Hello,

We build arc-welding and part-handling cells and sell them through regional dealers. We would like you to design a floor-mounted six-axis industrial robot arm for us. We expect to build about 300 a year.

It must carry 10 kg, with the load's centre up to 80 mm from the tool flange, and reach 1,450 mm from the waist axis to the wrist centre. The waist, shoulder and elbow need at least 130°/s and the three wrist axes 200°/s. We need 300° of waist travel in all, ±150° of forearm roll, ±100° of wrist bend and ±300° at the tool. Repeatability should be ±0.1 mm. The forearm has to reach 450 mm into round fixture openings 210 mm across, at any roll angle.

Our pedestals have a 350 mm square top with four M16 anchors on a 270 mm square. Tools fit ISO 9409-1-40-4-M6. Our cabinet has six 200 V servo drives, 4.5 kW in all, and a 24 V brake supply. It connects through one power and one signal cable at the back of the robot. Tools also need 6 bar air, brought up to the elbow.

The cells stand indoors, with dust and some weld spatter. Dealers lift the arm in with a small hoist, so keep it under 170 kg.

ISO 10218-1 applies. If power fails, the loaded arm must stay where it is. If a drive runs away at full speed, load and reach, the waist, shoulder and elbow must still be stopped mechanically, and some customers will want the waist travel restricted. Dealers' fitters must be able to see whether a stop has been hit and put it right with the robot standing. The same goes for whatever wears soonest in the wrist's drives and for the cables there. The arm must remember its position for a year without power.

Regards

# The design

## What the load asks of each axis

I number the axes J1 (waist) to J6 (tool). My mass estimates beyond the shoulder are 18 kg for the upper arm, 16 for the elbow, 8 for the forearm and 3 for the wrist.

At full stretch J2 holds (18×0.31 + 16×0.67 + 8×1.12 + 3×1.36 + 10×1.52) × 9.81 = 437 Nm. Reaching full speed in 0.3 s adds 47 kg m² × 2.6 / 0.3 = 407 Nm. J3 holds about 157 Nm on the same basis. J1 carries no weight, but turns some 64 kg m², which asks 555 Nm for the same ramp.

With the wrist bent square and the load 80 mm out, J4 and J5 each hold 10×9.81×0.206 = 20 Nm, and 21.6 with the wrist's own weight. J6 holds 10×9.81×0.08 = 7.8 Nm.

## Dividing up 1,450 mm

J2 stands 140 mm ahead of J1, because that reach costs J2 nothing. The upper arm is 620 mm. The roll axis lies 115 mm above J3, and the forearm is 680 mm, so the reach is 140 + 620 + √(680² + 115²) = 1,449.7 mm.

A parallel link would let the J3 motor and reducer, 7.2 kg, sit at the shoulder. That saves 7.2×0.62×9.81 = 44 Nm of 437, less the link's own weight, and the link gets in the way of folding. A balancer isn't needed while J2's rated 500 Nm covers the hold. Both stay out.

## A waist with a hole through it

Twelve cables and an air hose have to cross J1. A coaxial motor would block the middle and push them outside, where they would have to wrap round 330° of travel. So J1 has a hollow cycloidal reducer, 32.54:1, driven by an offset 1.5 kW motor through gears of 26 and 90 teeth. That makes 112.6:1, so 3,000 rpm would give 160°/s, of which J1 uses 150. It is rated 430 Nm, with 1,200 peak.

The leads rise through a steel sleeve of 39 mm bore with a polymer bush in each end. Over 850 mm of free length they twist by 165/0.85 = 194° a metre. The torsion cable is specified for 360.

## Shoulder and elbow drives

Nothing passes through J2 and J3, so each has a coaxial cycloidal unit of 121:1, for a rated 148°/s. J2 has 1.5 kW, with 500 Nm rated and 1,450 peak; J3 has 750 W, with 245 and 610. The brakes hold 8×121 = 968 Nm and 2.5×121 = 302 Nm, above the 437 and 157 needed.

Motor and reducer must be in line. I cut the reducer seat, the seal seat and the motor pilot from one side in one set-up. For this the seal seats (100 and 72 mm) are wider than the pilots (95 and 70 mm).

## A wrist that fits the opening

Three motors behind the elbow would need nested shafts through J4, filling the 22 mm bore that the wrist's leads use. Instead each motor sits near its joint. J4's 400 W motor lies beside its axis and drives a hollow strain-wave unit by belt, 80:1 in all. J5's 200 W motor lies across the forearm, also at 80:1. J6's 100 W motor is inside the wrist, at 50:1. Speeds are 225, 225 and 360°/s.

J5 is the tight one. Its high-torque size 17 unit is rated 31 Nm against 21.6 held. I estimate 56 Nm when J2 and J5 start together, against a peak of 70. J4 is rated 39 Nm and J6 11.

The forearm is 164 mm wide over its covers. Its rounded corners sweep a circle of about 184 mm.

J6's supply must cross J5. A 5 mm round cable bent at 7.5 diameters needs R37.5, but the covers leave room for a coil of only R31. Two flat cables 0.6 mm thick lie there as a clock spring, whose moving turns never bend under R16. They have a plug at each end.

## Cables past the shoulder and elbow

One 34 mm corrugated conduit runs from the turret's hood, along a covered trough in the upper arm, to the elbow. It is locked at both ends and under one saddle. Its spans are 599 and 472 mm, where the joints need an estimated 579 and 447 at most. The air hose ends at a fitting on the elbow's left side.

## Iron below, aluminium above

At 300 a year, with closed boxes and many bosses, sand casting suits all the links. It asks for 1.2° of draft, 2 mm of stock on machined faces and openings for the cores. Base and turret are ductile iron, since their weight loads no axis but J1.

The upper arm, elbow, forearm and wrist are A356, heat-treated to T6. The upper arm casting is about 10 kg; in iron with the same walls it would be some 16 kg heavier. That adds 16×0.31×9.81 = 49 Nm, and J2 would hold 486 of its 500 Nm before any cable is counted. Behind its trough the arm is a closed box with walls of 8 mm or more, because an open channel twists easily.

Flat covers and motor plates are laser-cut. The J4 pulley, the tool flange and the cable sleeve are turned, the small pulleys are bought, and the hub and case of J6's cable coil are printed in PA12. The J1 gears are case-hardened 16MnCr5.

## Stops that give way where they can be seen

At J1 a hardened 20 mm pin in the turret meets a 20 mm square bar of S355 in the base. J1's peak is 1,200/0.127 = 9.4 kN. About 36 mm above the bar's support that gives 9,400×36/1,333 = 254 MPa, below yield. The bar bends fully from 345×2,000/36 = 19 kN. A runaway of 250 J then bends it by about 13 mm if the drive has been cut. With the drive at its peak it would be 250/(19 − 9.4) = 26 mm. It stands behind a clear cover and is held by one screw. Seven M16 threads in the turret take cap screws that act as further pins and restrict J1.

J2 and J3 each have two polyamide blocks on the back of the upper arm. They crush in a runaway of 159 and 40 J. Rubber buffers would hide a hard hit; a crushed block shows it. If the drive keeps pushing, I estimate that a dry J2 block crushes by 17 mm and a J3 block by 10. With the steel screw in the middle of its block, the lug would meet the screw's head at 15 and 8.75 mm. So the screw and its sleeve sit 9 and 4 mm farther from the lug, which leaves 24 and 12.75 mm.

## Putting it together, and getting back in

The J1 unit and its gear go under the turret, then the base is bolted on from below. J2's drive and the upper arm follow. The elbow is built on the bench, and so are the forearm and wrist. The harness goes in before the covers.

The J4 belt is 3.8 mm thick and, turned flat, passes the 6 mm gap at the end of the cable tube. It is to be changed through the motor's window with the forearm on, once the motor is out and the wrist's leads are drawn back. The J5 belt lies under a forearm cover.

A 4 Ah cell feeds the encoders' memory: 4/0.0003 = 13,300 h, or 18 months. It comes out with a small lid at the back.

## Check against the brief

- **Payload 10 kg:** to be tested. The torque held is within the rating at every axis, with J2 at 87% before cables, but the reducers' main bearings still have to be checked for tilting loads.
- **Reach 1,450 mm:** met to rounding, at 1,449.7.
- **Speeds:** met; the slowest are 148°/s (J2, J3) and 225°/s (J4, J5).
- **Travel:** met; J1 330° in all and restrictable in steps of 45°, J4 ±170°, J5 ±120°, J6 ±360°.
- **Repeatability ±0.1 mm:** to be tested. The J1 gears' 0.10 mm of play alone is 0.10/67.5/32.54 × 1,576 = 0.07 mm at the flange.
- **Fixture opening:** met; 184 mm swept, and 502 mm from the elbow's collar to the wrist centre.
- **Pedestal, flange, cabinet, air:** met; the foot is 310 mm square and the motors total 4.45 kW.
- **Mass under 170 kg:** to be weighed. My target was 145 kg, but the links add up to about 152 without the harness.
- **Holding without power:** met by calculation. The brakes of J4 and J5 hold 1.3×80 = 104 Nm against 21.6, and J6's 0.32×50 = 16 Nm against 7.8. J4 and J5 are held through their belts, so a torn belt would let that axis turn. So the manual must have both belts checked every six months and renewed after 10,000 hours, or at once if one is cracked, frayed or short of a tooth.
- **Runaway stops, ISO 10218-1:** all stops are to be tested. First it must be worked out whether the J1 bar, bent by 26 mm, still holds the pin; if not, a thicker one is needed. With the drive still pushing, a dry J2 block crushes by an estimated 17 of the 24 mm in front of its screw's head, and a J3 block by 10 of 12.75. Polyamide softens as it takes up moisture, from 70 to about 45 MPa. Moist blocks then bear 16 and 8 kN, but drive and weight push with (1,450+437)/0.12 = 15.7 kN and (610+157)/0.097 = 7.9 kN, so the lugs would reach the screws' heads. Before release the blocks need more area or a plastic that takes up less water, and moist ones must be tested too. The standard's other demands, such as the stop circuit, aren't shown; they have to be assessed with your cabinet.
- **Service on the standing robot:** met for stops, the J5 belt and the wrist cables. Changing the J4 belt is still to be tried on the first arm. With the motor out the belt is slack, so it can be lifted off its pulley and turned flat, and then takes 3.8 of the 6 mm at the end of the cable tube.
- **Position memory:** met, 18 months with a new cell.
- **Dust and spatter:** to be tested. The polyamide conduit is the most exposed piece.

Weak spots that stay open: the conduit has only 20 and 25 mm to spare on estimated lengths, so both spans must be measured on the first arm and lengthened if they pull tight. The upper arm's torsional stiffness still has to be measured.

design.py (build123d, millimetres) builds the pieces and their assembly, and ends with product, the parts list, where each made piece names the folder of its shop programs. Part 1 of 5:

FILE: design.py
"""Six-axis industrial robot arm: 10 kg payload, 1,450 mm reach to the wrist centre."""

import math
from functools import cache
from typing import NamedTuple

from build123d import *


# ---------------------------------------------------------------- Axes and pose

SHOULDER = (140, 432)  # J2, ahead of J1 and above the floor
UPPER_ARM = 620  # J2 to J3
OFFSET = 115  # J3 to J4
FOREARM = 680  # along J4 to the wrist centre
TOOL_FACE = 126  # wrist centre to the face of the tool flange
ELBOW = (0, -OFFSET)  # J3, seen from J4
WRIST = (FOREARM, 0)
WAIST, LEAN, BEND = 25, -31, 31
RANGES = {"J1": (-165, 165), "J2": (-85, 145), "J3": (-150, 75), "J4": (-170, 170), "J5": (-120, 120), "J6": (-360, 360)}
OVERRUN = 3  # degrees from the end of a range to its stop at J2 and J3; J1 has 4.5, and the controller alone limits J4 to J6

DRAFT = math.tan(math.radians(1.2))
STOCK = 2  # on cast faces that are machined
# The foundry delivers the four aluminium links heat-treated to T6; the covers stay as cast
# Where ribs and bosses meet a wall, a casting has fillets of R3; most are drawn sharp
LEAD_IN = 0.5
PLAY, WIDE_PLAY = 0.04, 0.1  # off a pilot's diameter: up to 100 or where it centres a gear, and elsewhere
GRIP, PIN_GRIP = 0.02, 0.04  # interference of a pressed bearing, and of the stop dog and the J6 plug
PIN_PLAY = 0.03  # the hole that a dowel slides in is reamed so much over
DOWEL_GRIP, STEEL_DOWEL_GRIP = 0.02, 0.01  # and the hole that it is pressed into so much under: in aluminium, in steel
PITCH = {3: 0.5, 4: 0.7, 5: 0.8, 6: 1, 8: 1.25, 10: 1.5, 12: 1.75, 16: 2, 32: 1.5}  # M32 is the conduit thread of IEC 60423
CLEAR = {3: 3.4, 4: 4.5, 5: 5.5, 6: 6.6, 8: 9, 10: 11}
HEAD = {3: (5.5, 2.5), 4: (7, 3), 5: (8.5, 4), 6: (10, 5), 8: (13, 6), 10: (16, 8)}  # ISO 4762: diameter, key
BUTTON = {3: (5.7, 1.65, 2), 4: (7.6, 2.2, 2.5)}  # ISO 7380: diameter, height, key
SINK = {3: 6, 4: 8, 5: 10, 6: 11}  # counterbores
WASHER = (4.3, 9, 0.8)  # ISO 7089 M4
J2_WASHER, J3_WASHER = (8.4, 15, 1.6), (10.5, 18, 1.6)  # ISO 7092, hardened, under the hubs' screws
DOWEL_LENGTH = {4: 14, 5: 14, 8: 16}
MARK = (3, 1.5)  # a zero mark: diameter, depth
CENTRE = [(0, 0)]


class Holes(NamedTuple):
    """Round cuts along an axis, from start to end. kind: drill (through), blind, tap, tap through, ream, sink (flat-bottomed), bore, fit (H7,
    with a lead-in) or face."""
    axis: str
    points: list
    start: float
    end: float
    d: float
    kind: str = "drill"


def mark(axis, at, level, way):
    """A drilled dot. Each joint has a pair, in line at its zero; they give the motor's turn, and the encoder gives the rest."""
    return Holes(axis, [at], level, level + way * MARK[1], MARK[0], "blind")


def polar(r, degrees, centre=(0, 0)):
    return centre[0] + r * math.cos(math.radians(degrees)), centre[1] + r * math.sin(math.radians(degrees))


def circle_of(count, d, first=0, centre=(0, 0)):
    return [polar(d / 2, first + 360 * k / count, centre) for k in range(count)]


def grid(firsts, seconds):
    return [(a, b) for a in firsts for b in seconds]


def moved(points, by):
    return [(a + by[0], b + by[1], *rest) for a, b, *rest in points]


def turned_by(points, degrees):
    return [polar(math.hypot(a, b), math.degrees(math.atan2(b, a)) + degrees) for a, b in points]


def rounded(a0, a1, b0, b1, r):
    """The pegs of a rectangle with round corners."""
    return [(a0 + r, b0 + r, r), (a1 - r, b0 + r, r), (a1 - r, b1 - r, r), (a0 + r, b1 - r, r)]


# ---------------------------------------------------------------- Bought drives
# A reducer is drawn as case, output and input, without its discs, cranks or flexspline

class Motor(NamedTuple):
    name: str
    side: float
    flange: float
    pilot: tuple  # diameter, height
    circle: float
    screw: int
    shaft: tuple  # diameter, length, key, thread in its end
    stator: float
    brake: tuple  # diameter, length
    encoder: tuple
    socket: float  # height of the two sockets on its side
    grams: int


class Reducer(NamedTuple):
    name: str
    flange: tuple  # diameter, thickness; negative where its screws come from the input side
    spigot: tuple  # diameter, length
    nose: tuple  # the case on the other side of the flange: diameter, how far it reaches
    hub: float  # the output where it runs in the case
    output: tuple  # diameter, height of its face
    bore: float
    case_screws: tuple  # places, size
    output_screws: tuple  # places, size, depth
    dowel: tuple  # in the output: place, diameter
    ratio: float
    grams: tuple  # case, output, input
    port: tuple = ()  # where grease leaves through the output


SERVO = "AC servo motor {}, 3000 rpm, 200 V, with shaft seal, 24 V brake {} N m and 17-bit absolute encoder"
BIG_MOTOR = Motor(SERVO.format("1.5 kW 4.77 N m", 8), 100, 12, (95, 4), 115, 8, (19, 45, 6, 6), 120, (90, 30), (66, 26), 14, 5900)
J3_MOTOR = Motor(SERVO.format("750 W 2.39 N m", 2.5), 80, 8, (70, 3), 90, 5, (19, 35, 6, 6), 90, (74, 24), (56, 22), 12, 3000)
J4_MOTOR = Motor(SERVO.format("400 W 1.27 N m", 1.3), 60, 7.5, (50, 3), 70, 4, (14, 30, 5, 4), 84, (56, 24), (46, 22), 9, 1600)
J5_MOTOR = J4_MOTOR._replace(name=SERVO.format("200 W 0.64 N m", 1.3), stator=62, grams=1250)
J6_MOTOR = Motor(SERVO.format("100 W 0.32 N m", 0.32), 40, 5, (30, 3), 46, 3, (8, 25, 3, 3), 74, (38, 15), (36, 13), 6, 600)

J2_CLUSTERS = [polar(r, middle + off) for middle in (-90, 30, 150) for r, off in ((57, -17.5), (57, 0), (57, 17.5), (39.5, 0))]
J3_ROWS = [polar(42, middle + off) for middle in (0, 180) for off in (-33, 0, 33)]
J4_GROUPS = [polar(41.5, middle + off) for middle in (45, 135, 225, 315) for off in (-20, 0, 20)]
J6_PAIRS = [polar(18, middle + off) for middle in (0, 180, 270) for off in (-15, 15)]
J6_ARCS = [polar(35.5, middle + off) for middle in (90, 270) for off in (-60, -30, 0, 30, 60)]
TOOL_PIN = (0, 20)
J1_UNIT = Reducer("hollow cycloidal reducer size 50C, 32.54:1, with angular contact main bearings", (222, 24), (182, 12), (182, 46), 150, (150, 54), 61,
                  (circle_of(8, 204, 22.5), 10), (circle_of(12, 120, 15), 10, 19), ((44, 0), 8), 32.54, (6200, 7600, 800), (-44, 0))
J2_UNIT = Reducer("cycloidal reducer size 60N, 121:1, with angular contact main bearings and input gear", (183, 18), (150, 30), (150, 24), 132, (132, 30), 31,
                  (circle_of(16, 167), 8), (J2_CLUSTERS, 8, 18), (polar(45, 210), 8), 121, (3500, 5200, 200), (0, 45))
J3_UNIT = Reducer("cycloidal reducer size 25N, 121:1, with angular contact main bearings and input gear", (145, 16), (120, 29), (118, 24), 100, (100, 31), 31,
                  (circle_of(12, 133), 6), (J3_ROWS, 10, 19), ((0, -35), 8), 121, (1700, 2300, 150), (0, 38))
J4_UNIT = Reducer("hollow strain wave reducer size 25, 50:1, sealed, with crossed roller bearing", (112, 12), (90, 16), (90, 12), 80, (94, 25), 39,
                  (circle_of(12, 103, 15), 4), (J4_GROUPS, 4, 10), ((0, 41.5), 4), 50, (600, 620, 220))
# J5 holds 21.6 N m with the payload level, and needs 56 when J2 and J5 both reach full speed in 0.3 s; the high-torque unit is rated 31, peak 70
J5_UNIT = Reducer("strain wave reducer size 17, high-torque series, 100:1, sealed, with input shaft and crossed roller bearing", (79, -8), (62, 8), (60, -9),
                  50, (50, 15), 17, (circle_of(8, 71, 22.5), 4), (circle_of(6, 24), 5, 9), ((0, 20), 5), 100, (320, 300, 40))
J6_UNIT = Reducer("strain wave reducer size 17, 50:1, with crossed roller bearing", (79, 8), (38, 5), (62, 17), 32, (50, 27), 19,
                  (J6_ARCS, 4), (J6_PAIRS, 4, 9), (TOOL_PIN, 4), 50, (360, 280, 25))
INPUT_GEAR = (30, 6)  # J2 and J3: diameter, end wall
WAVE_HUB = (18, 2)  # J6 likewise
# The input seals are wider than the motors' pilots, so that case seat, seal seat and pilot are cut from one side in one set-up
J2_SEAL, J3_SEAL = (45, 100, 10), (30, 72, 10)
J2_COLLAR = (J2_SEAL[0], 11.5)  # on the input gear, for its seal: diameter, length
DOWEL_PROUD = 6
# No anvil reaches the back of these units' outputs, so their dowels are pressed into the next link, to a gauge, and slide in the unit
SHUT_UNITS = (J5_UNIT, J6_UNIT)


def pilot_radius(d, close=False):
    return (d - (PLAY if d <= 100 or close else WIDE_PLAY)) / 2


def motor_holes(motor, centre=(0, 0), turn=0):
    return circle_of(4, motor.circle, 45 + turn, centre)


def shoulder_of(motor):
    """How far the shaft's shoulder stands from the flange."""
    return motor.pilot[1] + 1


# ---------------------------------------------------------------- Base: x forward, z up

FOOT, FOOT_T, ANCHORS = 310, 20, 270
RELIEF = (150, 4)  # under the foot
DRUM_R, DRUM_TOP, BASE_WALL = 154, 147, 9
DISC_R, DISC = 183, (150, 167)
BOX_REAR, BOX_HALF, BOX_TOP = -222, 102, 185
BOX_MOUTH = rounded(-78, 78, 44, 160, 8)
BASE_ROOM_R, DECK, HUB_R = 140, (78, 90), 84
J1_SEAT = DISC[0]
J1_CARRIER = J1_SEAT - J1_UNIT.output[1]
HUB = (J1_CARRIER - 20, J1_CARRIER + 5)  # the deck's middle
# The J1 stop: a hard dog in the turret meets a bar of S355 that stands in a slot of the base. The bar bears the drive's 9.4 kN without a set; it
#   bends at 20 to 30 kN, and so takes up the 250 J of a runaway in 15 mm. It is seen through a clear cover on the left of the drum, and comes out
#   there after one screw
STOP_R, STOP_DEPTH = 127, 30
STOP_BAR, STOP_BAR_FOOT, STOP_BAR_SCREW, STOP_EDGE = 20, 64, 72, 104  # its side; the heights of its foot, its screw and the slot's edge
STOP_DOG, STOP_SLEEVE = (20, 50), (19.4, 26, 18)  # diameters, length
STOP_SEAT, STOP_BOSS_FACE, STOP_FACE = STOP_R - STOP_BAR / 2, 103, 150  # the slot's floor, the boss behind it, the cover's seat
STOP_BOSS = (rounded(-30, 30, STOP_BOSS_FACE, 146, 6), 50, STOP_EDGE + STOCK)  # outline, from, to
STOP_PAD, STOP_PAD_FACE = rounded(-51, 51, 130, DRUM_R + 0.5, 4), rounded(-64, 64, FOOT_T + 4, 162, 11)
STOP_SLOT = rounded(-STOP_BAR / 2 - 0.1, STOP_BAR / 2 + 0.1, STOP_BAR_FOOT - 6, STOP_EDGE + 8, 5.5)
STOP_WINDOW, STOP_COVER = rounded(-34, 34, STOP_EDGE, 160, 8.5), rounded(-47, 47, 54, DRUM_TOP - 1, 4)
STOP_COVER_SCREWS = grid((-41, 41), (66, 136))
STOP_BAR_HOLE = Holes("y", [(0, STOP_BAR_SCREW - STOP_BAR_FOOT)], STOP_BAR / 2, -STOP_BAR / 2, CLEAR[6])
# A plate shuts the base from below, so that the harness is kept off the floor
BOTTOM_D, BOTTOM_SEAT, BOTTOM_SCREWS, BOTTOM_DRAINS = 300, RELIEF[1] + STOCK, circle_of(6, 290), (circle_of(4, 250, 45), 8)
SLEEVE = (45, 39, 214)  # outside, bore, top
SLEEVE_BUSH = (35, 47, 16, 2)  # ISO 3547, in each end of the sleeve: bore, flange, length, the flange's thickness
SLEEVE_FLANGE = (70, 4)
PLATE_SCREWS = grid((-89, 0, 89), (33, 172))
BASE_BELOW = {
    "underside of the deck": Holes("z", CENTRE, HUB[0] - STOCK, HUB[0], 2 * HUB_R + 6, "face"),
    "anchor holes, M16": Holes("z", grid(*[(-ANCHORS / 2, ANCHORS / 2)] * 2), 0, FOOT_T, 18),
    "carrier screws": Holes("z", J1_UNIT.output_screws[0], HUB[0], J1_CARRIER + 7, CLEAR[10]),
    "sleeve seat": Holes("z", CENTRE, HUB[0], HUB[1], SLEEVE[0], "fit through"),
    "sleeve screws": Holes("z", circle_of(4, 58, 45), HUB[0], HUB[0] + 10, 4, "tap"),
    "grease outlet": Holes("z", [J1_UNIT.port], HUB[0], J1_CARRIER + 7, 6, "tap through"),
    "seat of the bottom plate": Holes("z", CENTRE, 0, BOTTOM_SEAT, BOTTOM_D + 2, "bore"),
    "bottom plate screws": Holes("z", BOTTOM_SCREWS, BOTTOM_SEAT, BOTTOM_SEAT + 8, 4, "tap"),
}
BASE_ABOVE = {
    "carrier seat": Holes("z", CENTRE, HUB[1], J1_CARRIER, J1_UNIT.output[0], "fit"),
    "dowel": Holes("z", [J1_UNIT.dowel[0]], J1_CARRIER, J1_CARRIER - 9, 8 + PIN_PLAY, "ream"),
}
BASE_LEFT = {
    "stop bar screw": Holes("y", [(0, STOP_BAR_SCREW)], STOP_SEAT, STOP_BOSS_FACE, 6, "tap through"),
    "stop cover screws": Holes("y", STOP_COVER_SCREWS, STOP_FACE, STOP_FACE - 8, 4, "tap"),
}
BASE_DRAINS = Holes("z", circle_of(6, 226), DECK[1], DECK[0], 8)
BASE_EARTH, EARTH_FACE = (0, 88), -DRUM_R  # left bare
BASE_BEHIND = {
    "plate screws": Holes("x", PLATE_SCREWS, BOX_REAR, BOX_REAR + 10, 5, "tap"),
    "earth face": Holes("x", [BASE_EARTH], EARTH_FACE - STOCK, EARTH_FACE, 24, "sink"),
    "earth screw": Holes("x", [BASE_EARTH], EARTH_FACE, EARTH_FACE + 11, 5, "tap"),
}

# The rear plate and what it carries
PLATE_T, LID_T = 5, 2
PLATE_OUTLINE = rounded(-98, 98, 24, 181, 5)
SOCKETS = [(-47, 82), (47, 82)]
SOCKET_CUT, SOCKET_SCREWS = (60, 35), grid((-41.5, 41.5), (-16, 16))  # heavy-duty housing, size 10B
LID_AT, BATTERY_AT = (38, 136), (48, 136)
BATTERY_WINDOW = moved(rounded(-39, 39, -18, 18, 4), LID_AT)  # over the cell and its plug on the board
LID_SCREWS = moved(grid((-32, 32), (-24, 24)), LID_AT)
CELL, CELL_CLIP, CLIP_INSERTS = (18.5, 50.5), (36, 22, 6), [(-11, 0), (11, 0)]  # ER18505; its clip: length, width, floor
BATTERY_SCREWS = moved(CLIP_INSERTS, BATTERY_AT)
BOARD, BOARD_AT, BOARD_T, SPACER = (88, 46), (-31, 134), 1.6, 8
BOARD_SCREWS = grid((-40, 24), (-19, 19))
BOARD_PLUGS = {"brake lines": (-29, -11), "brakes": (1, -11), "encoders": (33, -11), "battery": (37, 2)}
AIR_INLET, GREASE_OUTLET, EARTH_STUD = (-40, 50.5), (0, 50.5), (40, 50)
EARTH_LUG = (0.8, 8, 10)  # thickness, stud to barrel, height of the barrel
PLATE_TAPS = {
    "socket screws": Holes("z", [p for at in SOCKETS for p in moved(SOCKET_SCREWS, at)], PLATE_T, 0, 4, "tap through"),
    "lid screws": Holes("z", LID_SCREWS, PLATE_T, 0, 4, "tap through"),
    "board spacers": Holes("z", moved(BOARD_SCREWS, BOARD_AT), PLATE_T, 0, 3, "tap through"),
    "air inlet and grease outlet": Holes("z", [AIR_INLET, GREASE_OUTLET], PLATE_T, 0, 8, "tap through"),
    "earth screw": Holes("z", [EARTH_STUD], PLATE_T, 0, 5, "tap through"),
}

# The harness in J1. A clip grips it under the deck; from there it lies in a slack loop and rises loose through the sleeve to two clips on
#   the turret. It is clamped with J1 at 0, and its 850 mm twist by less than 200 degrees a metre. Its 13 leads fill a circle of 24.8, the nine that
#   go on into the conduit one of 18.5, and the other four one of 18. Each clip is the size at or next under its bundle, so that its liner squeezes
CONDUIT, CONDUIT_FOOT = 34, (40, -127)
BUNDLE, BUNDLE_LEVEL = (0, -6), 233  # the nine, at the top of the sleeve
CONDUIT_RUN = math.degrees(math.atan2(CONDUIT_FOOT[1] - BUNDLE[1], CONDUIT_FOOT[0] - BUNDLE[0]))
MAIN_LANES = [(-5.5, 5.6), (0, 9.9), (5.5, 5.6), (9.9, -0.2)]  # in the base's clip: power and encoder of J1, then of J2
# In the base's clip and in the turret's: power of J3 to J6, their encoders, air
LANES = [((-3.7, -8.1), (0, 0.8)), ((-8.7, -4.7), (-3.7, -5.6)), ((-9.9, 0.1), (-6.6, -1.5)), ((-5, -1.4), (-5.8, 3.4)), ((0.1, 0.8), (-1.9, 6.5)),
         ((5, -1.4), (3.1, 6)), ((1.3, -4.7), (6.4, 2.2)), ((2.1, -9.7), (1.2, -6.7)), ((6.7, -6.6), (5.4, -3.2))]
LOOP_R, LOOP_START, LOOP_LEVEL, LOOP_BEND = 96, 220, 26, 45
P_CLIP_WIDTH, P_CLIP_BAND, P_CLIP_TAB = 12, 2, 10


class Clip(NamedTuple):
    """A rubber-lined clamp, seen along its screw: the middle of its bore, and the way from there to the screw."""
    bore: float
    at: tuple
    turn: float

    @property
    def screw(self):
        return polar(self.bore / 2 + P_CLIP_TAB, self.turn, self.at)

    @property
    def rise(self):
        """From its seat to the middle of its bore."""
        return self.bore / 2 + P_CLIP_BAND


BASE_CLIP, MAIN_CLIP = Clip(24, polar(LOOP_R, LOOP_START), LOOP_START), Clip(18, (21, 62), 0)
CONDUIT_CLIP = MAIN_CLIP._replace(at=polar(39, CONDUIT_RUN, BUNDLE), turn=CONDUIT_RUN - 90)
MAIN_LEVEL = 252
CONDUIT_CLIP_SEAT, MAIN_CLIP_SEAT = BUNDLE_LEVEL - CONDUIT_CLIP.rise, MAIN_LEVEL - MAIN_CLIP.rise
BASE_JIG = {
    "harness clip": Holes("z", [BASE_CLIP.screw], DECK[1], DECK[0], 5, "tap through"),
    "J1 zero": mark("z", (-DISC_R - 12, 0), BOX_TOP, -1),
}

# ---------------------------------------------------------------- Turret: x forward, y to the left

TURRET_R, TURRET_WALL = 153, 8
LEDGE, RIM_TOP, LEDGE_REAR = 200, 240, -70
CHEEK = (-81, -62)  # the upright plate that faces the upper arm
SHOULDER_R, SHOULDER_END, SHOULDER_EDGE, BLEND = 113, 53, 4, 45
PEDESTAL_REAR, PEDESTAL_TOP = 45, 314
SHELF = (281, 111)  # underside, far end
TAB = (-81, -69, 310, -110)  # from, to, top, how far it stands out
TOP_LUG = (rounded(132, 166, 530, 557, 4), -54)
DISC_EDGE, COLUMN_BLEND, LEDGE_EDGE, HOOD_EDGE = 4, 6, 3, 3
CHEEK_LUG = (rounded(86, 116, 249, 269, 4), -100)
CHEEK_OUTLINE = [(-122, 200, 8), (80, 200, 8), (105, 453, 70)]
FLOOR, MOTOR_ROOM_R, MOTOR_ROOM_FLOOR = 204, 103, -53
WEB_POCKET = (rounded(102, 139, -56, 16, 8), 295, 319)  # cored into the web under the drum
CABLE_WINDOW = rounded(-12, 52, 210, 266, 16)
MODULE, PINION_TEETH, GEAR_TEETH, BACKLASH = 1.5, 26, 90, 0.05  # the flanks stay as hobbed and are not ground
J1_MOTOR_TURN, J1_MOTOR_SEAT = 130, 217
J1_MOTOR_AT = polar(MODULE * (PINION_TEETH + GEAR_TEETH) / 2, J1_MOTOR_TURN)
J1_MOTOR_PAD = [(*at, 28.5) for at in circle_of(4, 75, 45 + J1_MOTOR_TURN, J1_MOTOR_AT)]
GEAR, GEAR_ROOM = (172, 186), (146, 190)
GEAR_BEARING, SLEEVE_SEAL = (60, 78, 10), (45, 62, 8)
SEAL_AT = GEAR_ROOM[1] + GEAR_BEARING[2] + 2
BEARING_FLOOR = GEAR_ROOM[1] + GEAR_BEARING[2] + 1  # the J1 unit locates the centre gear, so its bearing floats under the seat's floor
SLEEVE_BOSS = (46, 214)
J2_SEAT, J2_MOTOR_SEAT = -82, -35
J2_ROOM_END = J2_SEAT + J2_UNIT.spigot[1] + 1
CAP_SCREWS = circle_of(4, 202, 0)
EYE_AT, EYE_FACE = (SHOULDER[0], -5), SHOULDER[1] + SHOULDER_R - 1.5  # for an eyebolt DIN 580 M12, 340 kg
# A cap screw M16 of class 12.9 in any of the spare places is a further dog, and restricts J1; it is put in through the stop's window
DOG_PLACES = circle_of(8, 2 * STOP_R, 270)
DOG_WEBS = (24, 15)  # half widths, at the dog and at the spare places
HOOD_SCREWS = [(-40, 212), (73, 212), (73, 234), (-2, 284)]
TURRET_BELOW = {
    "case seat": Holes("z", CENTRE, J1_SEAT, J1_SEAT + J1_UNIT.spigot[1] + 1, J1_UNIT.spigot[0], "fit"),
    "gear room": Holes("z", CENTRE, J1_SEAT + J1_UNIT.spigot[1] + 1, GEAR_ROOM[1], GEAR_ROOM[0], "bore"),
    "bearing seat": Holes("z", CENTRE, GEAR_ROOM[1], BEARING_FLOOR, GEAR_BEARING[1], "fit"),
    "relief for the inner ring": Holes("z", CENTRE, BEARING_FLOOR, SEAL_AT, 73, "bore"),
    "seal seat": Holes("z", CENTRE, SEAL_AT, SEAL_AT + SLEEVE_SEAL[2], SLEEVE_SEAL[1], "fit"),
    "sleeve way": Holes("z", CENTRE, SEAL_AT + SLEEVE_SEAL[2], SLEEVE_BOSS[1], 50, "bore through"),
    "case screws": Holes("z", turned_by(J1_UNIT.case_screws[0], J1_MOTOR_TURN), J1_SEAT, J1_SEAT + 24, 10, "tap"),
    "stop dog": Holes("z", DOG_PLACES[:1], J1_SEAT, J1_SEAT + STOP_DEPTH, STOP_DOG[0] - PIN_GRIP, "fit"),
    "places for further dogs": Holes("z", DOG_PLACES[1:], J1_SEAT, J1_SEAT + 28, 16, "tap"),
}
TURRET_ABOVE = {
    "motor pilot": Holes("z", [J1_MOTOR_AT], J1_MOTOR_SEAT, J1_MOTOR_SEAT - 5, BIG_MOTOR.pilot[0], "fit"),
    "pinion room": Holes("z", [J1_MOTOR_AT], J1_MOTOR_SEAT - 5, J1_SEAT + 11, 48, "bore"),
    "face for the eye": Holes("z", [EYE_AT], SHOULDER[1] + SHOULDER_R, EYE_FACE, 32, "face"),
    "lifting eye": Holes("z", [EYE_AT], EYE_FACE, SHOULDER[1] + 92, 12, "tap through"),
}
TURRET_DRAINS = Holes("z", [polar(132, a) for a in (76, 168, 192, 202)], FLOOR, LEDGE - 12, 8)
TURRET_JIG = {
    "motor screws": Holes("z", motor_holes(BIG_MOTOR, J1_MOTOR_AT, J1_MOTOR_TURN), J1_MOTOR_SEAT, J1_MOTOR_SEAT - 16, 8, "tap"),
    "grease inlet": Holes("z", [(-45, -40)], FLOOR, GEAR_ROOM[1], 6, "tap through"),
    "clip of the conduit's leads": Holes("z", [CONDUIT_CLIP.screw], CONDUIT_CLIP_SEAT, CONDUIT_CLIP_SEAT - 12, 5, "tap"),
    "clip of the main leads": Holes("z", [MAIN_CLIP.screw], MAIN_CLIP_SEAT, MAIN_CLIP_SEAT - 12, 5, "tap"),
    "J1 zero": mark("z", (7 - DISC_R, 0), DISC[1] + 2, -1),
    "J2 zero": mark("y", (SHOULDER[0] - 106, SHOULDER[1]), CHEEK[0], 1),
    "hood screws": Holes("y", HOOD_SCREWS, CHEEK[0], CHEEK[0] + 12, 4, "tap"),
    "grease way": Holes("y", moved([(0, 62)], SHOULDER), J2_MOTOR_SEAT, J2_ROOM_END, 6, "tap through"),
}
TURRET_RIGHT = {
    "case face": Holes("y", [SHOULDER], J2_SEAT - STOCK, J2_SEAT, 200, "face"),
    "case seat": Holes("y", [SHOULDER], J2_SEAT, J2_ROOM_END, J2_UNIT.spigot[0], "fit"),
    "seal seat": Holes("y", [SHOULDER], J2_ROOM_END, J2_ROOM_END + J2_SEAL[2], J2_SEAL[1], "fit"),
    "case screws": Holes("y", moved(J2_UNIT.case_screws[0], SHOULDER), J2_SEAT, J2_SEAT + 20, 8, "tap"),
    "spare hole for a stop": Holes("y", [(131, 303)], CHEEK[0], CHEEK[0] + 10, 8, "tap"),
}
J2_PILOT = Holes("y", [SHOULDER], J2_MOTOR_SEAT, J2_ROOM_END + J2_SEAL[2], BIG_MOTOR.pilot[0], "fit through")
TURRET_LEFT = {
    "cap face": Holes("y", [SHOULDER], SHOULDER_END + STOCK, SHOULDER_END, 2 * SHOULDER_R, "face"),
    "motor face": Holes("y", [SHOULDER], J2_MOTOR_SEAT + STOCK, J2_MOTOR_SEAT, 142, "face"),
    "motor screws": Holes("y", motor_holes(BIG_MOTOR, SHOULDER), J2_MOTOR_SEAT, J2_MOTOR_SEAT - 10, 8, "tap"),
    "cap screws": Holes("y", moved(CAP_SCREWS, SHOULDER), SHOULDER_END, SHOULDER_END - 13, 5, "tap"),
}

HOOD_OUTLINE = [(-46, 207, 6), (77, 207, 6), (77, 256, 6), (-1, 285, 10), (-22, 222, 30)]
# The conduit's foot is locked in a fitting, which is sunk in the hood and screwed into a boss under its top
FITTING_SEAT, FITTING_BODY, FITTING_THREAD, FITTING_BORE = 259, (42, 18), (32, 10), 26  # body and thread: diameter, length
CONDUIT_START, HOOD_CONDUIT = FITTING_SEAT + 3, (CONDUIT_FOOT[0], CHEEK[0] - CONDUIT_FOOT[1])
CONDUIT_RIB = (33, 1.5)  # engages the corrugations: bore, width; both are drawn shallow
HOOD_DEPTH, HOOD_BOSS, HOOD_SEAT = TURRET_R + CHEEK[0], 12, 26
HOOD_HOLES = {
    "screw holes": Holes("z", HOOD_SCREWS, 0, HOOD_SEAT, CLEAR[4]),
    "counterbores": Holes("z", HOOD_SCREWS, HOOD_DEPTH, HOOD_SEAT, SINK[4], "sink"),
    "seat of the fitting": Holes("y", [HOOD_CONDUIT], FITTING_SEAT + 29, FITTING_SEAT, FITTING_BODY[0] + 2, "bore"),
    "thread of the fitting": Holes("y", [HOOD_CONDUIT], FITTING_SEAT, FITTING_SEAT - FITTING_THREAD[1], FITTING_THREAD[0], "tap through"),
}
CAP_WALL, CAP_FLANGE = 4, 6
SHOULDER_CAP = [(86, 0), (76, 42), (58, 77), (44, 97)]  # radius, height
SHOULDER_CAP_HOLES = Holes("z", CAP_SCREWS, 0, CAP_FLANGE, CLEAR[5])

PINION = (30, 41, 16)  # hub, length, face width
END_WASHER = (24, 2)
GEAR_FLANGE = (90, 164, 175)  # on the J1 unit's input: diameter, from, to
GEAR_SCREWS = circle_of(6, 77)
GEAR_SINK = 6
GEAR_HOLES = {
    "screw holes": Holes("z", GEAR_SCREWS, GEAR[1] - GEAR[0], 0, CLEAR[5]),
    "counterbores": Holes("z", GEAR_SCREWS, GEAR[1] - GEAR[0], GEAR[1] - GEAR[0] - GEAR_SINK, SINK[5], "sink"),
}
SLEEVE_HOLES = Holes("z", BASE_BELOW["sleeve screws"].points, 0, SLEEVE_FLANGE[1], CLEAR[4])
SLEEVE_GROOVE = (12, 2.65, 42)  # from, width, bottom

# ---------------------------------------------------------------- Upper arm: z from J2 to J3

TOP = (0, UPPER_ARM)
ARM_HALF, ARM_BACK, ARM_FACE, ARM_EDGE = 60, -98, -168, 5
LOW_HUB_R, LOW_HUB = 101, (-86, -138)
TOP_HUB_R, POCKET_R, POCKET_FLOOR, POCKET_STEP = 84, 68, -112, 580
ARM_OUTLINE = [(0, 0, LOW_HUB_R), (ARM_HALF + 200, 185, -200), (ARM_HALF + 300, 455, -300), (*TOP, TOP_HUB_R), (-ARM_HALF - 300, 455, -300),
               (-ARM_HALF - 60, 186, -60), (-22, 75, 74)]
ARM_CREST = [(-84, -120, 4), (-84, 712, 4), (-112, 712, 4), (-47, 600, 100), (-249, 522, -100), (ARM_FACE - STOCK + 30, 424, 30),
             (ARM_FACE - STOCK + 30, 136, 30),
             (LOW_HUB[1] - 40, 27, -40), (LOW_HUB[1] + 4, -120, 4)]  # seen from the front
TROUGH_WALL, TROUGH_FLOOR, TROUGH_RAMP = 11, -130, (95, 135)
# Behind the trough the arm is a closed box, which takes the twist; its back is crowned as far as the turret and the elbow leave room
ARM_WALL, CROWN = 9, -66
CROWN_SECTION = [(-48, -130, 10), (48, -130, 10), (48, -102, 10), (28, CROWN - 12, 12), (-28, CROWN - 12, 12), (-48, -102, 10)]
CROWN_SIDE = [(-130, 90, 10), (-94, 102, 10), (-64, 167, -20), (CROWN - 20, 210, 20), (CROWN - 20, 388, 20), (-69, 433, -20), (-99, 518, 10),
              (-130, 545, 10)]
ARM_ROOM, ARM_ROOM_FLOOR = rounded(-46, 46, 150, 490, 20), TROUGH_FLOOR + 8
CORE_HOLES, CORE_RIM, CORE_PLUG = grid([0], (235, 300, 365)), (25, 16), (30, 6, 1)  # rim: radius, depth; plug: diameter, height, wall
PLUG_SINK, PLUG_GRIP = 0.5, 0.15
COVER_T = 2
COVER_OUTLINE = [(-54, 147, 3), (54, 130, 3), (54, 428, 3), (-54, 414, 3)]
COVER_SCREWS = [(-46, 191), (46, 175), (46, 413), (-46, 401)]
SADDLE_AT, SADDLE_SPAN, SADDLE_PAD = 385, 54, -132
J2_CARRIER, J3_SEAT = J2_SEAT - J2_UNIT.output[1], -66
J3_CARRIER = J3_SEAT - J3_UNIT.output[1]
SKIRT_D, LOW_SEAT = 190, -128


class Stop(NamedTuple):
    """Two polyamide blocks on the back of the upper arm, which meet lugs of the next link. Each lies in a milled seat whose end wall takes the blow, so
    that its one screw, which clamps a steel sleeve, only keeps it there. The first block points clockwise about the joint, the second anticlockwise."""
    centre: tuple  # the joint, on the arm
    r: float  # to the middle of a block
    turns: tuple  # where the two lie
    swing: tuple  # of the arm, seen from the next link
    block: tuple  # length, width, thickness
    screw: tuple  # size, length
    back: float  # from the middle of a block to its screw, away from the lug

    def point(self, k, outward, ahead, centre=None):
        """From the middle of a block; with the joint's centre on the next link, from where the block meets its lug."""
        way = (-1, 1)[k]
        turn = self.turns[k] + (self.swing[k] + way * OVERRUN if centre else 0)
        return moved(turned_by([(self.r + outward, way * ahead)], turn), centre or self.centre)[0]

    def seat(self, k):
        length, width, _ = self.block
        side, root, tip = width / 2, SEAT_R - length / 2, length / 2 + SEAT_RUN
        return [(*self.point(k, *at), SEAT_R) for at in ((-side, root), (side, root), (side, tip), (-side, tip))][::(-1, 1)[k]]

    def rib(self, first, ahead, centre=None):
        """The outline of a curved rib from one block to the other, anticlockwise from the first; ahead: to the middles of its round corners."""
        side, middle = self.block[1] / 2 - RIB_CORNER, centre or self.centre
        inner, outer = (math.hypot(self.r + way * side, ahead) + way * RIB_CORNER - 0.2 for way in (-1, 1))
        corners = [[(*self.point(k, way * side, ahead, centre), RIB_CORNER) for k in (first, 1 - first)] for way in (-1, 1)]
        return [corners[1][0], (*middle, outer), corners[1][1], corners[0][1], (*middle, -inner), corners[0][0]]

    @property
    def taps(self):
        size, length = self.screw
        return Holes("y", [self.point(k, 0, -self.back) for k in (0, 1)], STOP_FLOOR, STOP_FLOOR - (length - self.limiter[2] + 2.5), size, "tap")

    @property
    def limiter(self):
        """The sleeve: bore, outside, length."""
        return CLEAR[self.screw[0]], self.screw[0] + 2 * LIMITER_WALL, self.block[2] - self.screw[0] - 1

    @property
    def hole(self):
        return Holes("z", [(-self.back, 0)], self.block[2], 0, self.limiter[1] - LIMITER_GRIP)

    @property
    def sink(self):
        return Holes("z", [(-self.back, 0)], self.block[2], self.limiter[2] - LIMITER_PROUD, SINK[self.screw[0]], "sink")


# The blocks flow at 70 MPa: 25 kN or 3,000 N m at J2, and 12.5 kN or 1,200 N m at J3. The drive's peak torque and the weight load them to two thirds of
#   that. A runaway at full speed and reach (159 and 40 J) crushes them by 9 and 5 mm, or by 17 and 10 with the drive at its peak. A crushed block is seen
#   behind the arm, and is renewed there. Its screw lies off the middle, so that the lug has 24 and 12.75 mm to the screw's head
STOP_FLOOR, SEAT_R, SEAT_RUN, RIB_CORNER, LUG_TOP = ARM_BACK - STOCK, 3.1, 12, 3, ARM_BACK + 3
LIMITER_WALL, LIMITER_GRIP, LIMITER_PROUD = 1.5, 0.1, 0.3  # round the screw; interference in the block; over the counterbore's floor
J2_STOP = Stop((0, 0), 120, (60, 120), (-RANGES["J2"][1], -RANGES["J2"][0]), (40, 30, 17), (6, 25), 9)
J3_STOP = Stop(TOP, 97, (232, 290), RANGES["J3"], (26, 20, 15), (5, 20), 4)
J2_LUG = J2_STOP.rib(1, J2_STOP.block[0] / 2 + RIB_CORNER, SHOULDER)  # on the turret's cheek, under the hub
J3_ABUTMENT = (J3_STOP.rib(0, STOCK - J3_STOP.block[0] / 2 - RIB_CORNER), -86)  # outline, top; at J2 the crown's root serves
ARM_BEHIND = {
    "skirt": Holes("y", CENTRE, LOW_HUB[0], J2_CARRIER + 3, SKIRT_D, "bore"),
    "J2 carrier seat": Holes("y", CENTRE, J2_CARRIER + 3, J2_CARRIER, J2_UNIT.output[0], "fit"),
    "J3 boss": Holes("y", [TOP], J3_CARRIER + 3 + STOCK, J3_CARRIER + 3, 118, "face"),
    "J3 carrier seat": Holes("y", [TOP], J3_CARRIER + 3, J3_CARRIER, J3_UNIT.output[0], "fit"),
    "J2 screws": Holes("y", J2_CLUSTERS, J2_CARRIER, LOW_HUB[1], CLEAR[8]),
    "J3 screws": Holes("y", moved(J3_ROWS, TOP), J3_CARRIER, POCKET_FLOOR - STOCK, CLEAR[10]),
    "J2 dowel": Holes("y", [J2_UNIT.dowel[0]], J2_CARRIER, J2_CARRIER - 8, 8 + PIN_PLAY, "ream"),
    "J3 dowel": Holes("y", moved([J3_UNIT.dowel[0]], TOP), J3_CARRIER, J3_CARRIER - 8, 8 + PIN_PLAY, "ream"),
    "J2 stop screws": J2_STOP.taps,
    "J3 stop screws": J3_STOP.taps,
}
CORE_SEATS = [Holes("y", [at], CROWN, CROWN - PLUG_SINK - CORE_PLUG[1], CORE_PLUG[0], "fit") for at in CORE_HOLES]
ARM_FRONT = {
    "J2 counterbores": Holes("y", J2_CLUSTERS, LOW_HUB[1], LOW_SEAT, J2_WASHER[1] + 0.5, "sink"),
    "J3 spot faces": Holes("y", moved(J3_ROWS, TOP), POCKET_FLOOR - 1, POCKET_FLOOR, J3_WASHER[1] + 1, "sink"),
    "cover screws": Holes("y", COVER_SCREWS, ARM_FACE, ARM_FACE + 13, 4, "tap"),
    "J2 grease outlet": Holes("y", [J2_UNIT.port], LOW_HUB[1], J2_CARRIER, 6, "tap through"),
    "J3 grease outlet": Holes("y", moved([J3_UNIT.port], TOP), POCKET_FLOOR - 1, J3_CARRIER, 6, "tap through"),
}
ARM_DRAINS = Holes("y", [(side * 8, z) for (_, z), side in zip(CORE_HOLES, (-1, 1, -1))], TROUGH_FLOOR, ARM_ROOM_FLOOR, 6.5)
ARM_JIG = {
    "saddle screws": Holes("y", grid((-SADDLE_SPAN / 2, SADDLE_SPAN / 2), [SADDLE_AT]), SADDLE_PAD, ARM_ROOM_FLOOR, 4, "tap through"),
    "J2 zero": mark("x", (LOW_HUB[0] - 5, 0), -LOW_HUB_R, 1),
    "J3 zero": mark("z", (0, ARM_BACK - 5), UPPER_ARM + TOP_HUB_R, -1),
}
GATE_FLAT = -LOW_HUB_R + 1  # where the runner is milled off the hub

# ---------------------------------------------------------------- Elbow: x along J4, from above J3

ELBOW_R, ELBOW_FACE, ELBOW_END = 86, -95, 18
ELBOW_NECK = (-79, 1.2)  # next to the upper arm the drum steps down: where, how far
CASE = (-96, 150, -51, 54)  # the J4 box: rear, front, bottom, top
CASE_RIGHT, CASE_LEFT, CASE_WALL = -62, 48, 7
STRUT, STRUT_SIDES = [(50, -112, 6), (79, -112, 6), (134, -47, 6), (50, -47, 6)], (-40, 13)
# The lugs that the J3 blocks meet
ELBOW_LUG, UPPER_LUG = ([(*J3_STOP.point(k, outward, J3_STOP.block[0] / 2 + RIB_CORNER, ELBOW), RIB_CORNER) for outward in reach]
                        for k, reach in ((1, (-32, 5)), (0, (5, -20))))
ELBOW_LUG += [(98, -72, 6), (60, -70, 5)]
UPPER_LUG += [(50, -54, 3), (50, -22, 3)]
CASE_BOSSES = [(rounded(48, 88, 40, 68, 4), -16, 16), (rounded(110, 142, 40, 68, 4), -16, 16), (rounded(-46, 0, 40, 60, 3), -40, 20)]
COLLAR_R, COLLAR, STRUT_BLEND = 63, (146, 178), 5
WEEP_HOLE, WEEP_TURN = Holes("z", [(163, 0)], -COLLAR_R, 8 - COLLAR_R, 3), -45  # drains the collar, and is turned about J4
J3_MOTOR_SEAT, J3_MOTOR_ROOM_R = -21, 66
J3_ROOM_END = J3_SEAT + J3_UNIT.spigot[1] + 1
J4_SEAT, BULKHEAD, BELT_ROOM_END = 161, (111, 117), 140
TUBE_WAY, BULKHEAD_END = 18, 33  # the bulkhead's hole, and its edge toward the motor
BULKHEAD_PAD = (-30, -12, 34)  # how deep it reaches, from, to
SIDE_OUTLINE = [(-52, -3, 8), (47, -21, -10), (72, -42, 8), (142, -42, 8), (142, 41, 8), (-52, 41, 8)]
SIDE_WINDOW = [(-36, 10, 6), (62, -10, -14), (84, -28, 6), (104, -28, 6), (104, 29, 6), (-36, 29, 6)]
SIDE_SCREWS = [(-52, -4), (72, -43), (143, -43), (143, 43), (69, 43), (-52, 43)]
SIDE_DEPTH, SIDE_SEAT, CONDUIT_HEAD, SIDE_PORT, SIDE_TAP = 21, 12, (98, 0), (-21, 19), (40, 19)
PLUG_COLLAR = (13, 2)  # on the plug of the larger port, which passes close behind the upper arm: diameter, height
AIR_OUTLET, AIR_SEAT = (-74, 19), CASE_LEFT - 7  # on the left, behind the motor cover, where no link sweeps the tool's hose
# The conduit's head is locked in a flanged holder, which is screwed to two bosses inside the cover
HOLDER_NOSE, HOLDER_BODY, HOLDER_BORE, HOLDER_END = 37, 42, 30, 2
HOLDER_SEAT, HOLDER_FLANGE, HOLDER_SCREWS, HOLDER_BOSS = 8, 3, grid([0], (-30, 30)), 7
MOTOR_WINDOW, WINDOW_FLOOR = [(-26, -3, 18), (137, -15, 6), (137, 37, 6), (-26, 25, 18)], 34  # milled to size
MOTOR_COVER, MOTOR_COVER_DEPTH, COVER_FACE_END = [(-54, -19, 8), (139, -25, 8), (139, 44, 8), (-54, 44, 8)], 49, 147.5
MOTOR_COVER_SCREWS = [(-42, -23), (-42, 47), (124, 47), (124, -27)]
REAR_MOUTH = rounded(-44, 34, -20, 44, 6)
REAR_LID, REAR_SCREWS = rounded(-57, 43, -33, 50, 5), grid((-51, 38), (-27, 45))
ELBOW_CAP = (85, 79, 104, 54, 67)  # radius at the foot and the end, height, where the slant leaves the end, its length
ELBOW_CAP_SCREWS = [polar(75, a) for a in (115, 178, 240)]
BELT_PITCH, BELT_WIDTH, SMALL_TEETH, LARGE_TEETH = 5, 9, 20, 32
J5_TEETH = 16  # on the J5 unit: the belt speeds up, to 80:1 in all
J4_BELT, J5_BELT, J5_SPAN = 250, 440, 175
J4_SPAN, J4_MOTOR_TURN = 59.23, 10  # the pulleys' distance that the belt gives
J4_MOTOR_AT = polar(J4_SPAN, J4_MOTOR_TURN)
J4_PLATE_T, J5_PLATE_T, SLOT_TRAVEL = 5, 8, 4
J4_MOTOR_SEAT = BULKHEAD[0] - J4_PLATE_T
J4_PLATE = [(84, -17, 3), (84, 36, 5), (-26, 36, 5), (-26, 21, 5), (1, 2, -14), (17, -17, 3)]  # open toward the leads
J4_PLATE_SCREWS = [(-22, 30), (19, 30), (21, -10)]
# The wrist's leads run back from a clip in the elbow, turn, and pass loose through J4 to a clip in the forearm: 600 mm, 280 degrees a metre
WRIST_LANE, ELBOW_CLIP, FOREARM_CLIP, WRIST_TURN_AT = 2.5, Clip(12, (62, 6.5), 270), Clip(12, (395, 0), 90), -70
ELBOW_CLIP_SEAT = CASE_RIGHT + 15
ELBOW_RIGHT = {
    "room for the flange": Holes("y", [ELBOW], ELBOW_FACE, J3_SEAT, 150, "bore"),
    "case seat": Holes("y", [ELBOW], J3_SEAT, J3_ROOM_END, J3_UNIT.spigot[0], "fit"),
    "seal seat": Holes("y", [ELBOW], J3_ROOM_END, J3_ROOM_END + J3_SEAL[2], J3_SEAL[1], "fit"),
    "case screws": Holes("y", moved(J3_UNIT.case_screws[0], ELBOW), J3_SEAT, J3_SEAT + 18, 6, "tap"),
    "spare hole for a stop": Holes("y", [(94, -79)], LUG_TOP, LUG_TOP + 10, 6, "tap"),
}
J3_PILOT = Holes("y", [ELBOW], J3_MOTOR_SEAT, J3_ROOM_END + J3_SEAL[2], J3_MOTOR.pilot[0], "fit through")
ELBOW_LEFT = {
    "cap face": Holes("y", [ELBOW], ELBOW_END + STOCK, ELBOW_END, 2 * ELBOW_R + 1, "face"),
    "motor face": Holes("y", [ELBOW], J3_MOTOR_SEAT + STOCK, J3_MOTOR_SEAT, 114, "face"),
    "motor cover screws": Holes("y", MOTOR_COVER_SCREWS, CASE_LEFT, CASE_LEFT - 12, 4, "tap"),
    "seat of the air outlet": Holes("y", [AIR_OUTLET], CASE_LEFT, AIR_SEAT, 20, "sink"),
    "air outlet": Holes("y", [AIR_OUTLET], AIR_SEAT, WINDOW_FLOOR, 8, "tap through"),
}
ELBOW_AHEAD = {
    "collar face": Holes("x", CENTRE, COLLAR[1] + 2 * STOCK, COLLAR[1], 2 * COLLAR_R + 2, "face"),
    "room for the flange": Holes("x", CENTRE, COLLAR[1], J4_SEAT, 114, "bore"),
    "case seat": Holes("x", CENTRE, J4_SEAT, J4_SEAT - J4_UNIT.spigot[1] - 1, J4_UNIT.spigot[0], "fit"),
    "case screws": Holes("x", J4_UNIT.case_screws[0], J4_SEAT, J4_SEAT - 10, 4, "tap"),
}
ELBOW_BEHIND = {"lid screws": Holes("x", REAR_SCREWS, CASE[0], CASE[0] + 10, 4, "tap")}

ELBOW_JIG = {
    "side cover screws": Holes("y", SIDE_SCREWS, CASE_RIGHT, CASE_RIGHT + 10, 4, "tap"),
    "cap screws": Holes("y", moved(ELBOW_CAP_SCREWS, ELBOW), ELBOW_END, ELBOW_END - 13, 5, "tap"),
    "motor screws": Holes("y", motor_holes(J3_MOTOR, ELBOW), J3_MOTOR_SEAT, J3_MOTOR_SEAT - 10, 5, "tap"),
    "grease inlet": Holes("y", moved([(0, -49)], ELBOW), J3_MOTOR_SEAT, J3_ROOM_END, 6, "tap through"),
    "motor plate screws": Holes("x", J4_PLATE_SCREWS, BULKHEAD[1], BULKHEAD[0], 4, "tap through"),
    "harness clip": Holes("y", [ELBOW_CLIP.screw], CASE_RIGHT, ELBOW_CLIP_SEAT, 5, "tap through"),
    "holes for equipment": Holes("z", [(68, 0), (126, 0)], 68, 53, 8, "tap"),
    "J3 zero": mark("z", (0, ELBOW_FACE + 6), ELBOW[1] + ELBOW_R - ELBOW_NECK[1] + ELBOW_FACE * DRAFT, -1),
    "J4 zero": mark("y", (COLLAR[1] - 5, 0), COLLAR_R, -1),
}
SIDE_HOLES = {
    "screw holes": Holes("z", SIDE_SCREWS, SIDE_DEPTH, 0, CLEAR[4]),
    "notches for the heads": Holes("z", SIDE_SCREWS, SIDE_DEPTH, SIDE_SEAT, SINK[4], "sink"),
    "conduit": Holes("z", [CONDUIT_HEAD], SIDE_DEPTH, SIDE_DEPTH - CAP_WALL, HOLDER_NOSE, "bore through"),
    "large spare port": Holes("z", [SIDE_PORT], SIDE_DEPTH, SIDE_DEPTH - CAP_WALL, 8, "tap through"),
    "spare port": Holes("z", [SIDE_TAP], SIDE_DEPTH, SIDE_DEPTH - CAP_WALL, 5, "tap through"),
}
SIDE_INSIDE = {
    "faces for the holder": Holes("z", moved(HOLDER_SCREWS, CONDUIT_HEAD), HOLDER_SEAT - STOCK, HOLDER_SEAT, 2 * HOLDER_BOSS + 2, "sink"),
    "holder screws": Holes("z", moved(HOLDER_SCREWS, CONDUIT_HEAD), HOLDER_SEAT, HOLDER_SEAT + 8.5, 4, "tap"),
}
MOTOR_COVER_HOLES = Holes("z", [(x, -z) for x, z in MOTOR_COVER_SCREWS], 0, CAP_FLANGE, CLEAR[4])
ELBOW_CAP_HOLES = Holes("z", [(x, -z) for x, z in ELBOW_CAP_SCREWS], 0, CAP_FLANGE, CLEAR[5])
# The tube guards the leads up to 2 past the J4 pulley, and ends 6 short of the bulkhead. The belt, 3.8 thick, is changed through that gap and the
#   motor's window, with the motor out and the wrist's leads unplugged and drawn back; the forearm stays on
TUBE, TUBE_FLANGE = (26, 22, 62.8), (40, 2.8)  # outside, bore, length
TUBE_RECESS = 3  # in the J4 output; the flange lies under its face, so that the forearm seats on the output alone

# Pulleys for HTD 5M belts, grooved to ISO 13050. Each has one flange, and the two of a belt have theirs on opposite sides
PITCH_LINE, BELT_BACK, BELT_TOOTH = 0.57, 1.7, (3.05, 2.06)  # the tooth: width, height
GROOVE_R, GROOVE_DEPTH, TIP_R, TIP_SPAN = 1.6, 2.16, 0.48, 4.2
PULLEY_FACE, PULLEY_RIM, RIM_RISE, PULLEY_HUB, PULLEY_WASHER = 11.5, 3, 3, (24, 12), (20, 2)
J5_PULLEY_SIZES, J5_PULLEY_HUB = (1, 10.5, 3.5), 18  # lengths of flange, teeth and hub; the hub's diameter
J5_SHAFT = (10, 24, 3, 4)
HOLLOW_SHAFT, HOLLOW_WEB = (38, 29), 4
HOLLOW_SCREWS = Holes("z", circle_of(6, 33.5, 30), PULLEY_RIM + PULLEY_FACE, 0, CLEAR[3])

# ---------------------------------------------------------------- Forearm: the same frame

ROOT_R, ROOT, ROOT_SEAT = 60, (179, 205), 204
NECK_R, NECK_BORE, RIB = 27, 34, 11
RIB_OUTLINE = [(200, -52, 3), (305, -238, -200), (380, -35, 3), (380, 35, 3), (305, 238, -200), (200, 52, 3)]
SIDE_RIB = 53
BODY_REAR, BODY_HALF, BODY_SIDE, CHEEK_R = 364, 46, 58, 49
BODY_OUTLINE = [(BODY_REAR, 0, BODY_HALF), (FOREARM - 30, -BODY_HALF - 60, -60), (*WRIST, CHEEK_R), (FOREARM - 30, BODY_HALF + 60, -60)]
FORK_ROOT, FORK_HALF = 567, 38
WINDOW = [(BODY_REAR, 0, 33), (549, -25, 8), (549, 25, 8)]
BODY_ROOM = (-46, 26, 40)  # from, to, half height
SHELL_DEPTH, SHELL_SEAT, SHELL_EDGE = 24, 12, 5
SHELL_OUTLINE = [(BODY_REAR, 0, BODY_HALF), (FOREARM + 2, 0, BODY_HALF)]
SHELL_SCREWS = [*grid([*(BODY_REAR + 80 * k for k in range(4)), 659], (-40, 40)), (BODY_REAR - 41, 0), (FOREARM + 43, 0)]
LABEL = (rounded(443, 603, -28, 28, 5), 1)
J5_SEAT, J5_MOTOR_SEAT = 46, 40
J5_MOTOR_AT = (FOREARM - J5_SPAN, 0)
J5_PLATE = moved(rounded(-45, 45, -31, 31, 5), J5_MOTOR_AT)
J5_PLATE_SCREWS = moved(grid((-38, 38), (-23, 23)), J5_MOTOR_AT)
PLATE_POCKET = moved(rounded(-74, 51, -34, 34, 9), J5_MOTOR_AT)
PLATE_LUGS = [moved(rounded(a, b, *sorted((s * 15, s * 45)), 3), J5_MOTOR_AT) for a, b in ((-70, -33), (33, 56)) for s in (-1, 1)]
BLOCK, BLOCK_AT = (12, 58, 12), J5_MOTOR_AT[0] - 61
BLOCK_SCREWS = grid([0], (-23, 23))
FORK_BEARING, FORK_BEARING_AT = (50, 65, 7), -40  # pressed on the hollow ring, and free to slide in the fork
CLIP_LUG = rounded(FOREARM_CLIP.at[0] - 7, FOREARM_CLIP.at[0] + 7, -3, BODY_HALF, 3)
# J6 is fed across J5 by two flat cables, 16 wide, that run from a plug on the right cheek to one on the motor. They lie as a clock spring between a case
#   on the fork and a hub on the wrist, and are bonded into the slit of each. The coil is 405 long and has room for 2.3 to 3.4 turns, of which J5 uses
#   2.4 to 3.1; it never bends under R16, or 26 thicknesses
WRIST_PLUG, WRIST_PLUG_AT, WRIST_PLUG_SCREWS = (36, 18, 16), (575, 26), [(-10, -14), (10, -14)]  # length, width, height
FLAT_CABLE, COIL_SLIT = (16, 0.6), 1.8  # width, thickness
COIL_RADII, COIL_ENTRY, COIL_TURNS = (16, 31), 115, 2.75  # hub and case; where it enters the case; with J5 at 0
COIL_END = COIL_ENTRY - 360 * COIL_TURNS  # where it enters the hub
COIL_WALL, COIL_LID, COIL_GAP, COIL_EAR = 3, 1.5, 0.7, (5, 4)  # the ear: radius, thickness
COIL_SCREWS = [polar(41, a) for a in (180, 215)]
HEAD_SEATS, HEAD_SEAT_R = [(9, 34), (22, 25), (28, 14)], 8  # steps milled for the root's screw heads
FOREARM_LEFT = {
    "room for the flange": Holes("y", [WRIST], BODY_SIDE, J5_SEAT, 79.5, "bore"),
    "case seat": Holes("y", [WRIST], J5_SEAT, FORK_HALF, J5_UNIT.spigot[0], "fit through"),
    "case screws": Holes("y", moved(J5_UNIT.case_screws[0], WRIST), J5_SEAT, FORK_HALF, 4, "tap through"),
    "cover screws": Holes("y", SHELL_SCREWS, BODY_SIDE, BODY_SIDE - 11, 4, "tap"),
    "plate and block screws": Holes("y", J5_PLATE_SCREWS + moved(BLOCK_SCREWS, (BLOCK_AT, 0)), J5_MOTOR_SEAT, BODY_ROOM[1], 4, "tap through"),
}
FOREARM_RIGHT = {
    "bearing seat": Holes("y", [WRIST], -BODY_SIDE, -FORK_HALF, FORK_BEARING[1], "fit through"),
    "plug and coil case screws": Holes("y", moved(WRIST_PLUG_SCREWS, WRIST_PLUG_AT) + moved(COIL_SCREWS, WRIST), -BODY_SIDE, -BODY_SIDE + 11, 4, "tap"),
    "cover screws": Holes("y", SHELL_SCREWS, -BODY_SIDE, -BODY_SIDE + 11, 4, "tap"),
}
FOREARM_BEHIND = {
    "root face": Holes("x", CENTRE, ROOT[0] - 2 * STOCK, ROOT[0], 2 * ROOT_R + 2, "face"),
    "output seat": Holes("x", CENTRE, ROOT[0], J4_SEAT + J4_UNIT.output[1], J4_UNIT.output[0], "fit"),
    "root screws": Holes("x", J4_GROUPS, J4_SEAT + J4_UNIT.output[1], ROOT[1], CLEAR[4]),
    "dowel": Holes("x", [J4_UNIT.dowel[0]], J4_SEAT + J4_UNIT.output[1], J4_SEAT + J4_UNIT.output[1] + 8, 4 + PIN_PLAY, "ream"),
}
FOREARM_JIG = {
    "cable clamp holes": Holes("y", grid((244, 254), (-36, 36)), -RIB / 2, RIB / 2, 3, "tap through"),
    "harness clip": Holes("y", [FOREARM_CLIP.screw], FOREARM_CLIP.rise, FOREARM_CLIP.rise + 12, 5, "tap"),
    "J4 zero": mark("y", (ROOT[0] + 5, 0), ROOT_R, -1),
    "J5 zero": mark("x", (FORK_HALF + 4, 0), FOREARM + CHEEK_R, -1),
}
SHELL_HOLES = Holes("z", SHELL_SCREWS, 0, SHELL_SEAT, CLEAR[4])
NOTCH = 10  # for the heads, open to the edge
SHELL_NOTCHES = [((x, 1.3 * y) if y else (x + math.copysign(12, x - FOREARM), 0), (x, y)) for x, y in SHELL_SCREWS]
BLOCK_HOLES = Holes("z", BLOCK_SCREWS, BLOCK[2], 0, CLEAR[4])
BLOCK_BOLT = Holes("x", [(0, J5_PLATE_T / 2)], -BLOCK[0] / 2, BLOCK[0] / 2, CLEAR[4])
J4_PLATE_TAPS = [Holes("z", motor_holes(J4_MOTOR, J4_MOTOR_AT), J4_PLATE_T, 0, 4, "tap through")]
J5_PLATE_TAPS = [Holes("z", motor_holes(J5_MOTOR, J5_MOTOR_AT), J5_PLATE_T, 0, 4, "tap through"),
                 Holes("x", [(0, J5_PLATE_T / 2)], J5_MOTOR_AT[0] - 45, J5_MOTOR_AT[0] - 32, 4, "tap")]

# ---------------------------------------------------------------- Wrist: x along J6, from the wrist centre

WRIST_R, WRIST_HALF, WRIST_FRONT, WRIST_EDGE = 48, 34.5, 63, 9
WRIST_ROOM = ([(0, 0, 41), (49, -32, 5), (49, 32, 5)], 24)
# The J6 motor slides in bare. Its sockets then face the hollow ring
SOCKET_WAY = (rounded(-29.5, -10, -11, 11, 4), 0, 50)  # outline, from, to
J6_PLUG = (rounded(-5.5, 5.5, -10.5, 10.5, 2), 4, 24)  # outline, how far it covers the sockets, how far it stands over them
ADAPTER_FRONT, J6_SEAT, J6_MOTOR_SEAT = 85, 79, 68
ADAPTER_SCREWS = grid((-18, 18), (-42, 42))
SEAM = 0.5  # the adapter stands back from the casting
ADAPTER_OUTLINE = rounded(SEAM - WRIST_HALF, WRIST_HALF - SEAM, SEAM - WRIST_R, WRIST_R - SEAM, WRIST_EDGE)
ADAPTER_SPIGOT, ADAPTER_GROOVE = (62, 6), (2, 2, 59.5)  # groove: from the end, width, bottom
J5_OUTPUT = J5_SEAT - J5_UNIT.output[1]
RING_SEAT, RING_SPIGOT, RING_BORE, RING_SHOULDER, RING_END = -34, (34, 4), 28, 54, -52
RING_SCREWS = circle_of(4, 41, 45)
HUB_BORE, HUB_SPIGOT, HUB_FOOT, HUB_SCREWS = 24.5, (RING_BORE - 0.6, 3), (17, 3.5, 4.5), circle_of(2, 39)  # the foot: radius, height, its ears
HUB_DISC, HUB_SCREW_SEAT = BODY_SIDE + RING_END - COIL_GAP, 2.2  # the face under the coil
J5_HEAD_SEAT = WRIST_ROOM[1] + 2
CIRCLIP = (47, 56, 2)  # DIN 471 for 50: groove, outside, thickness
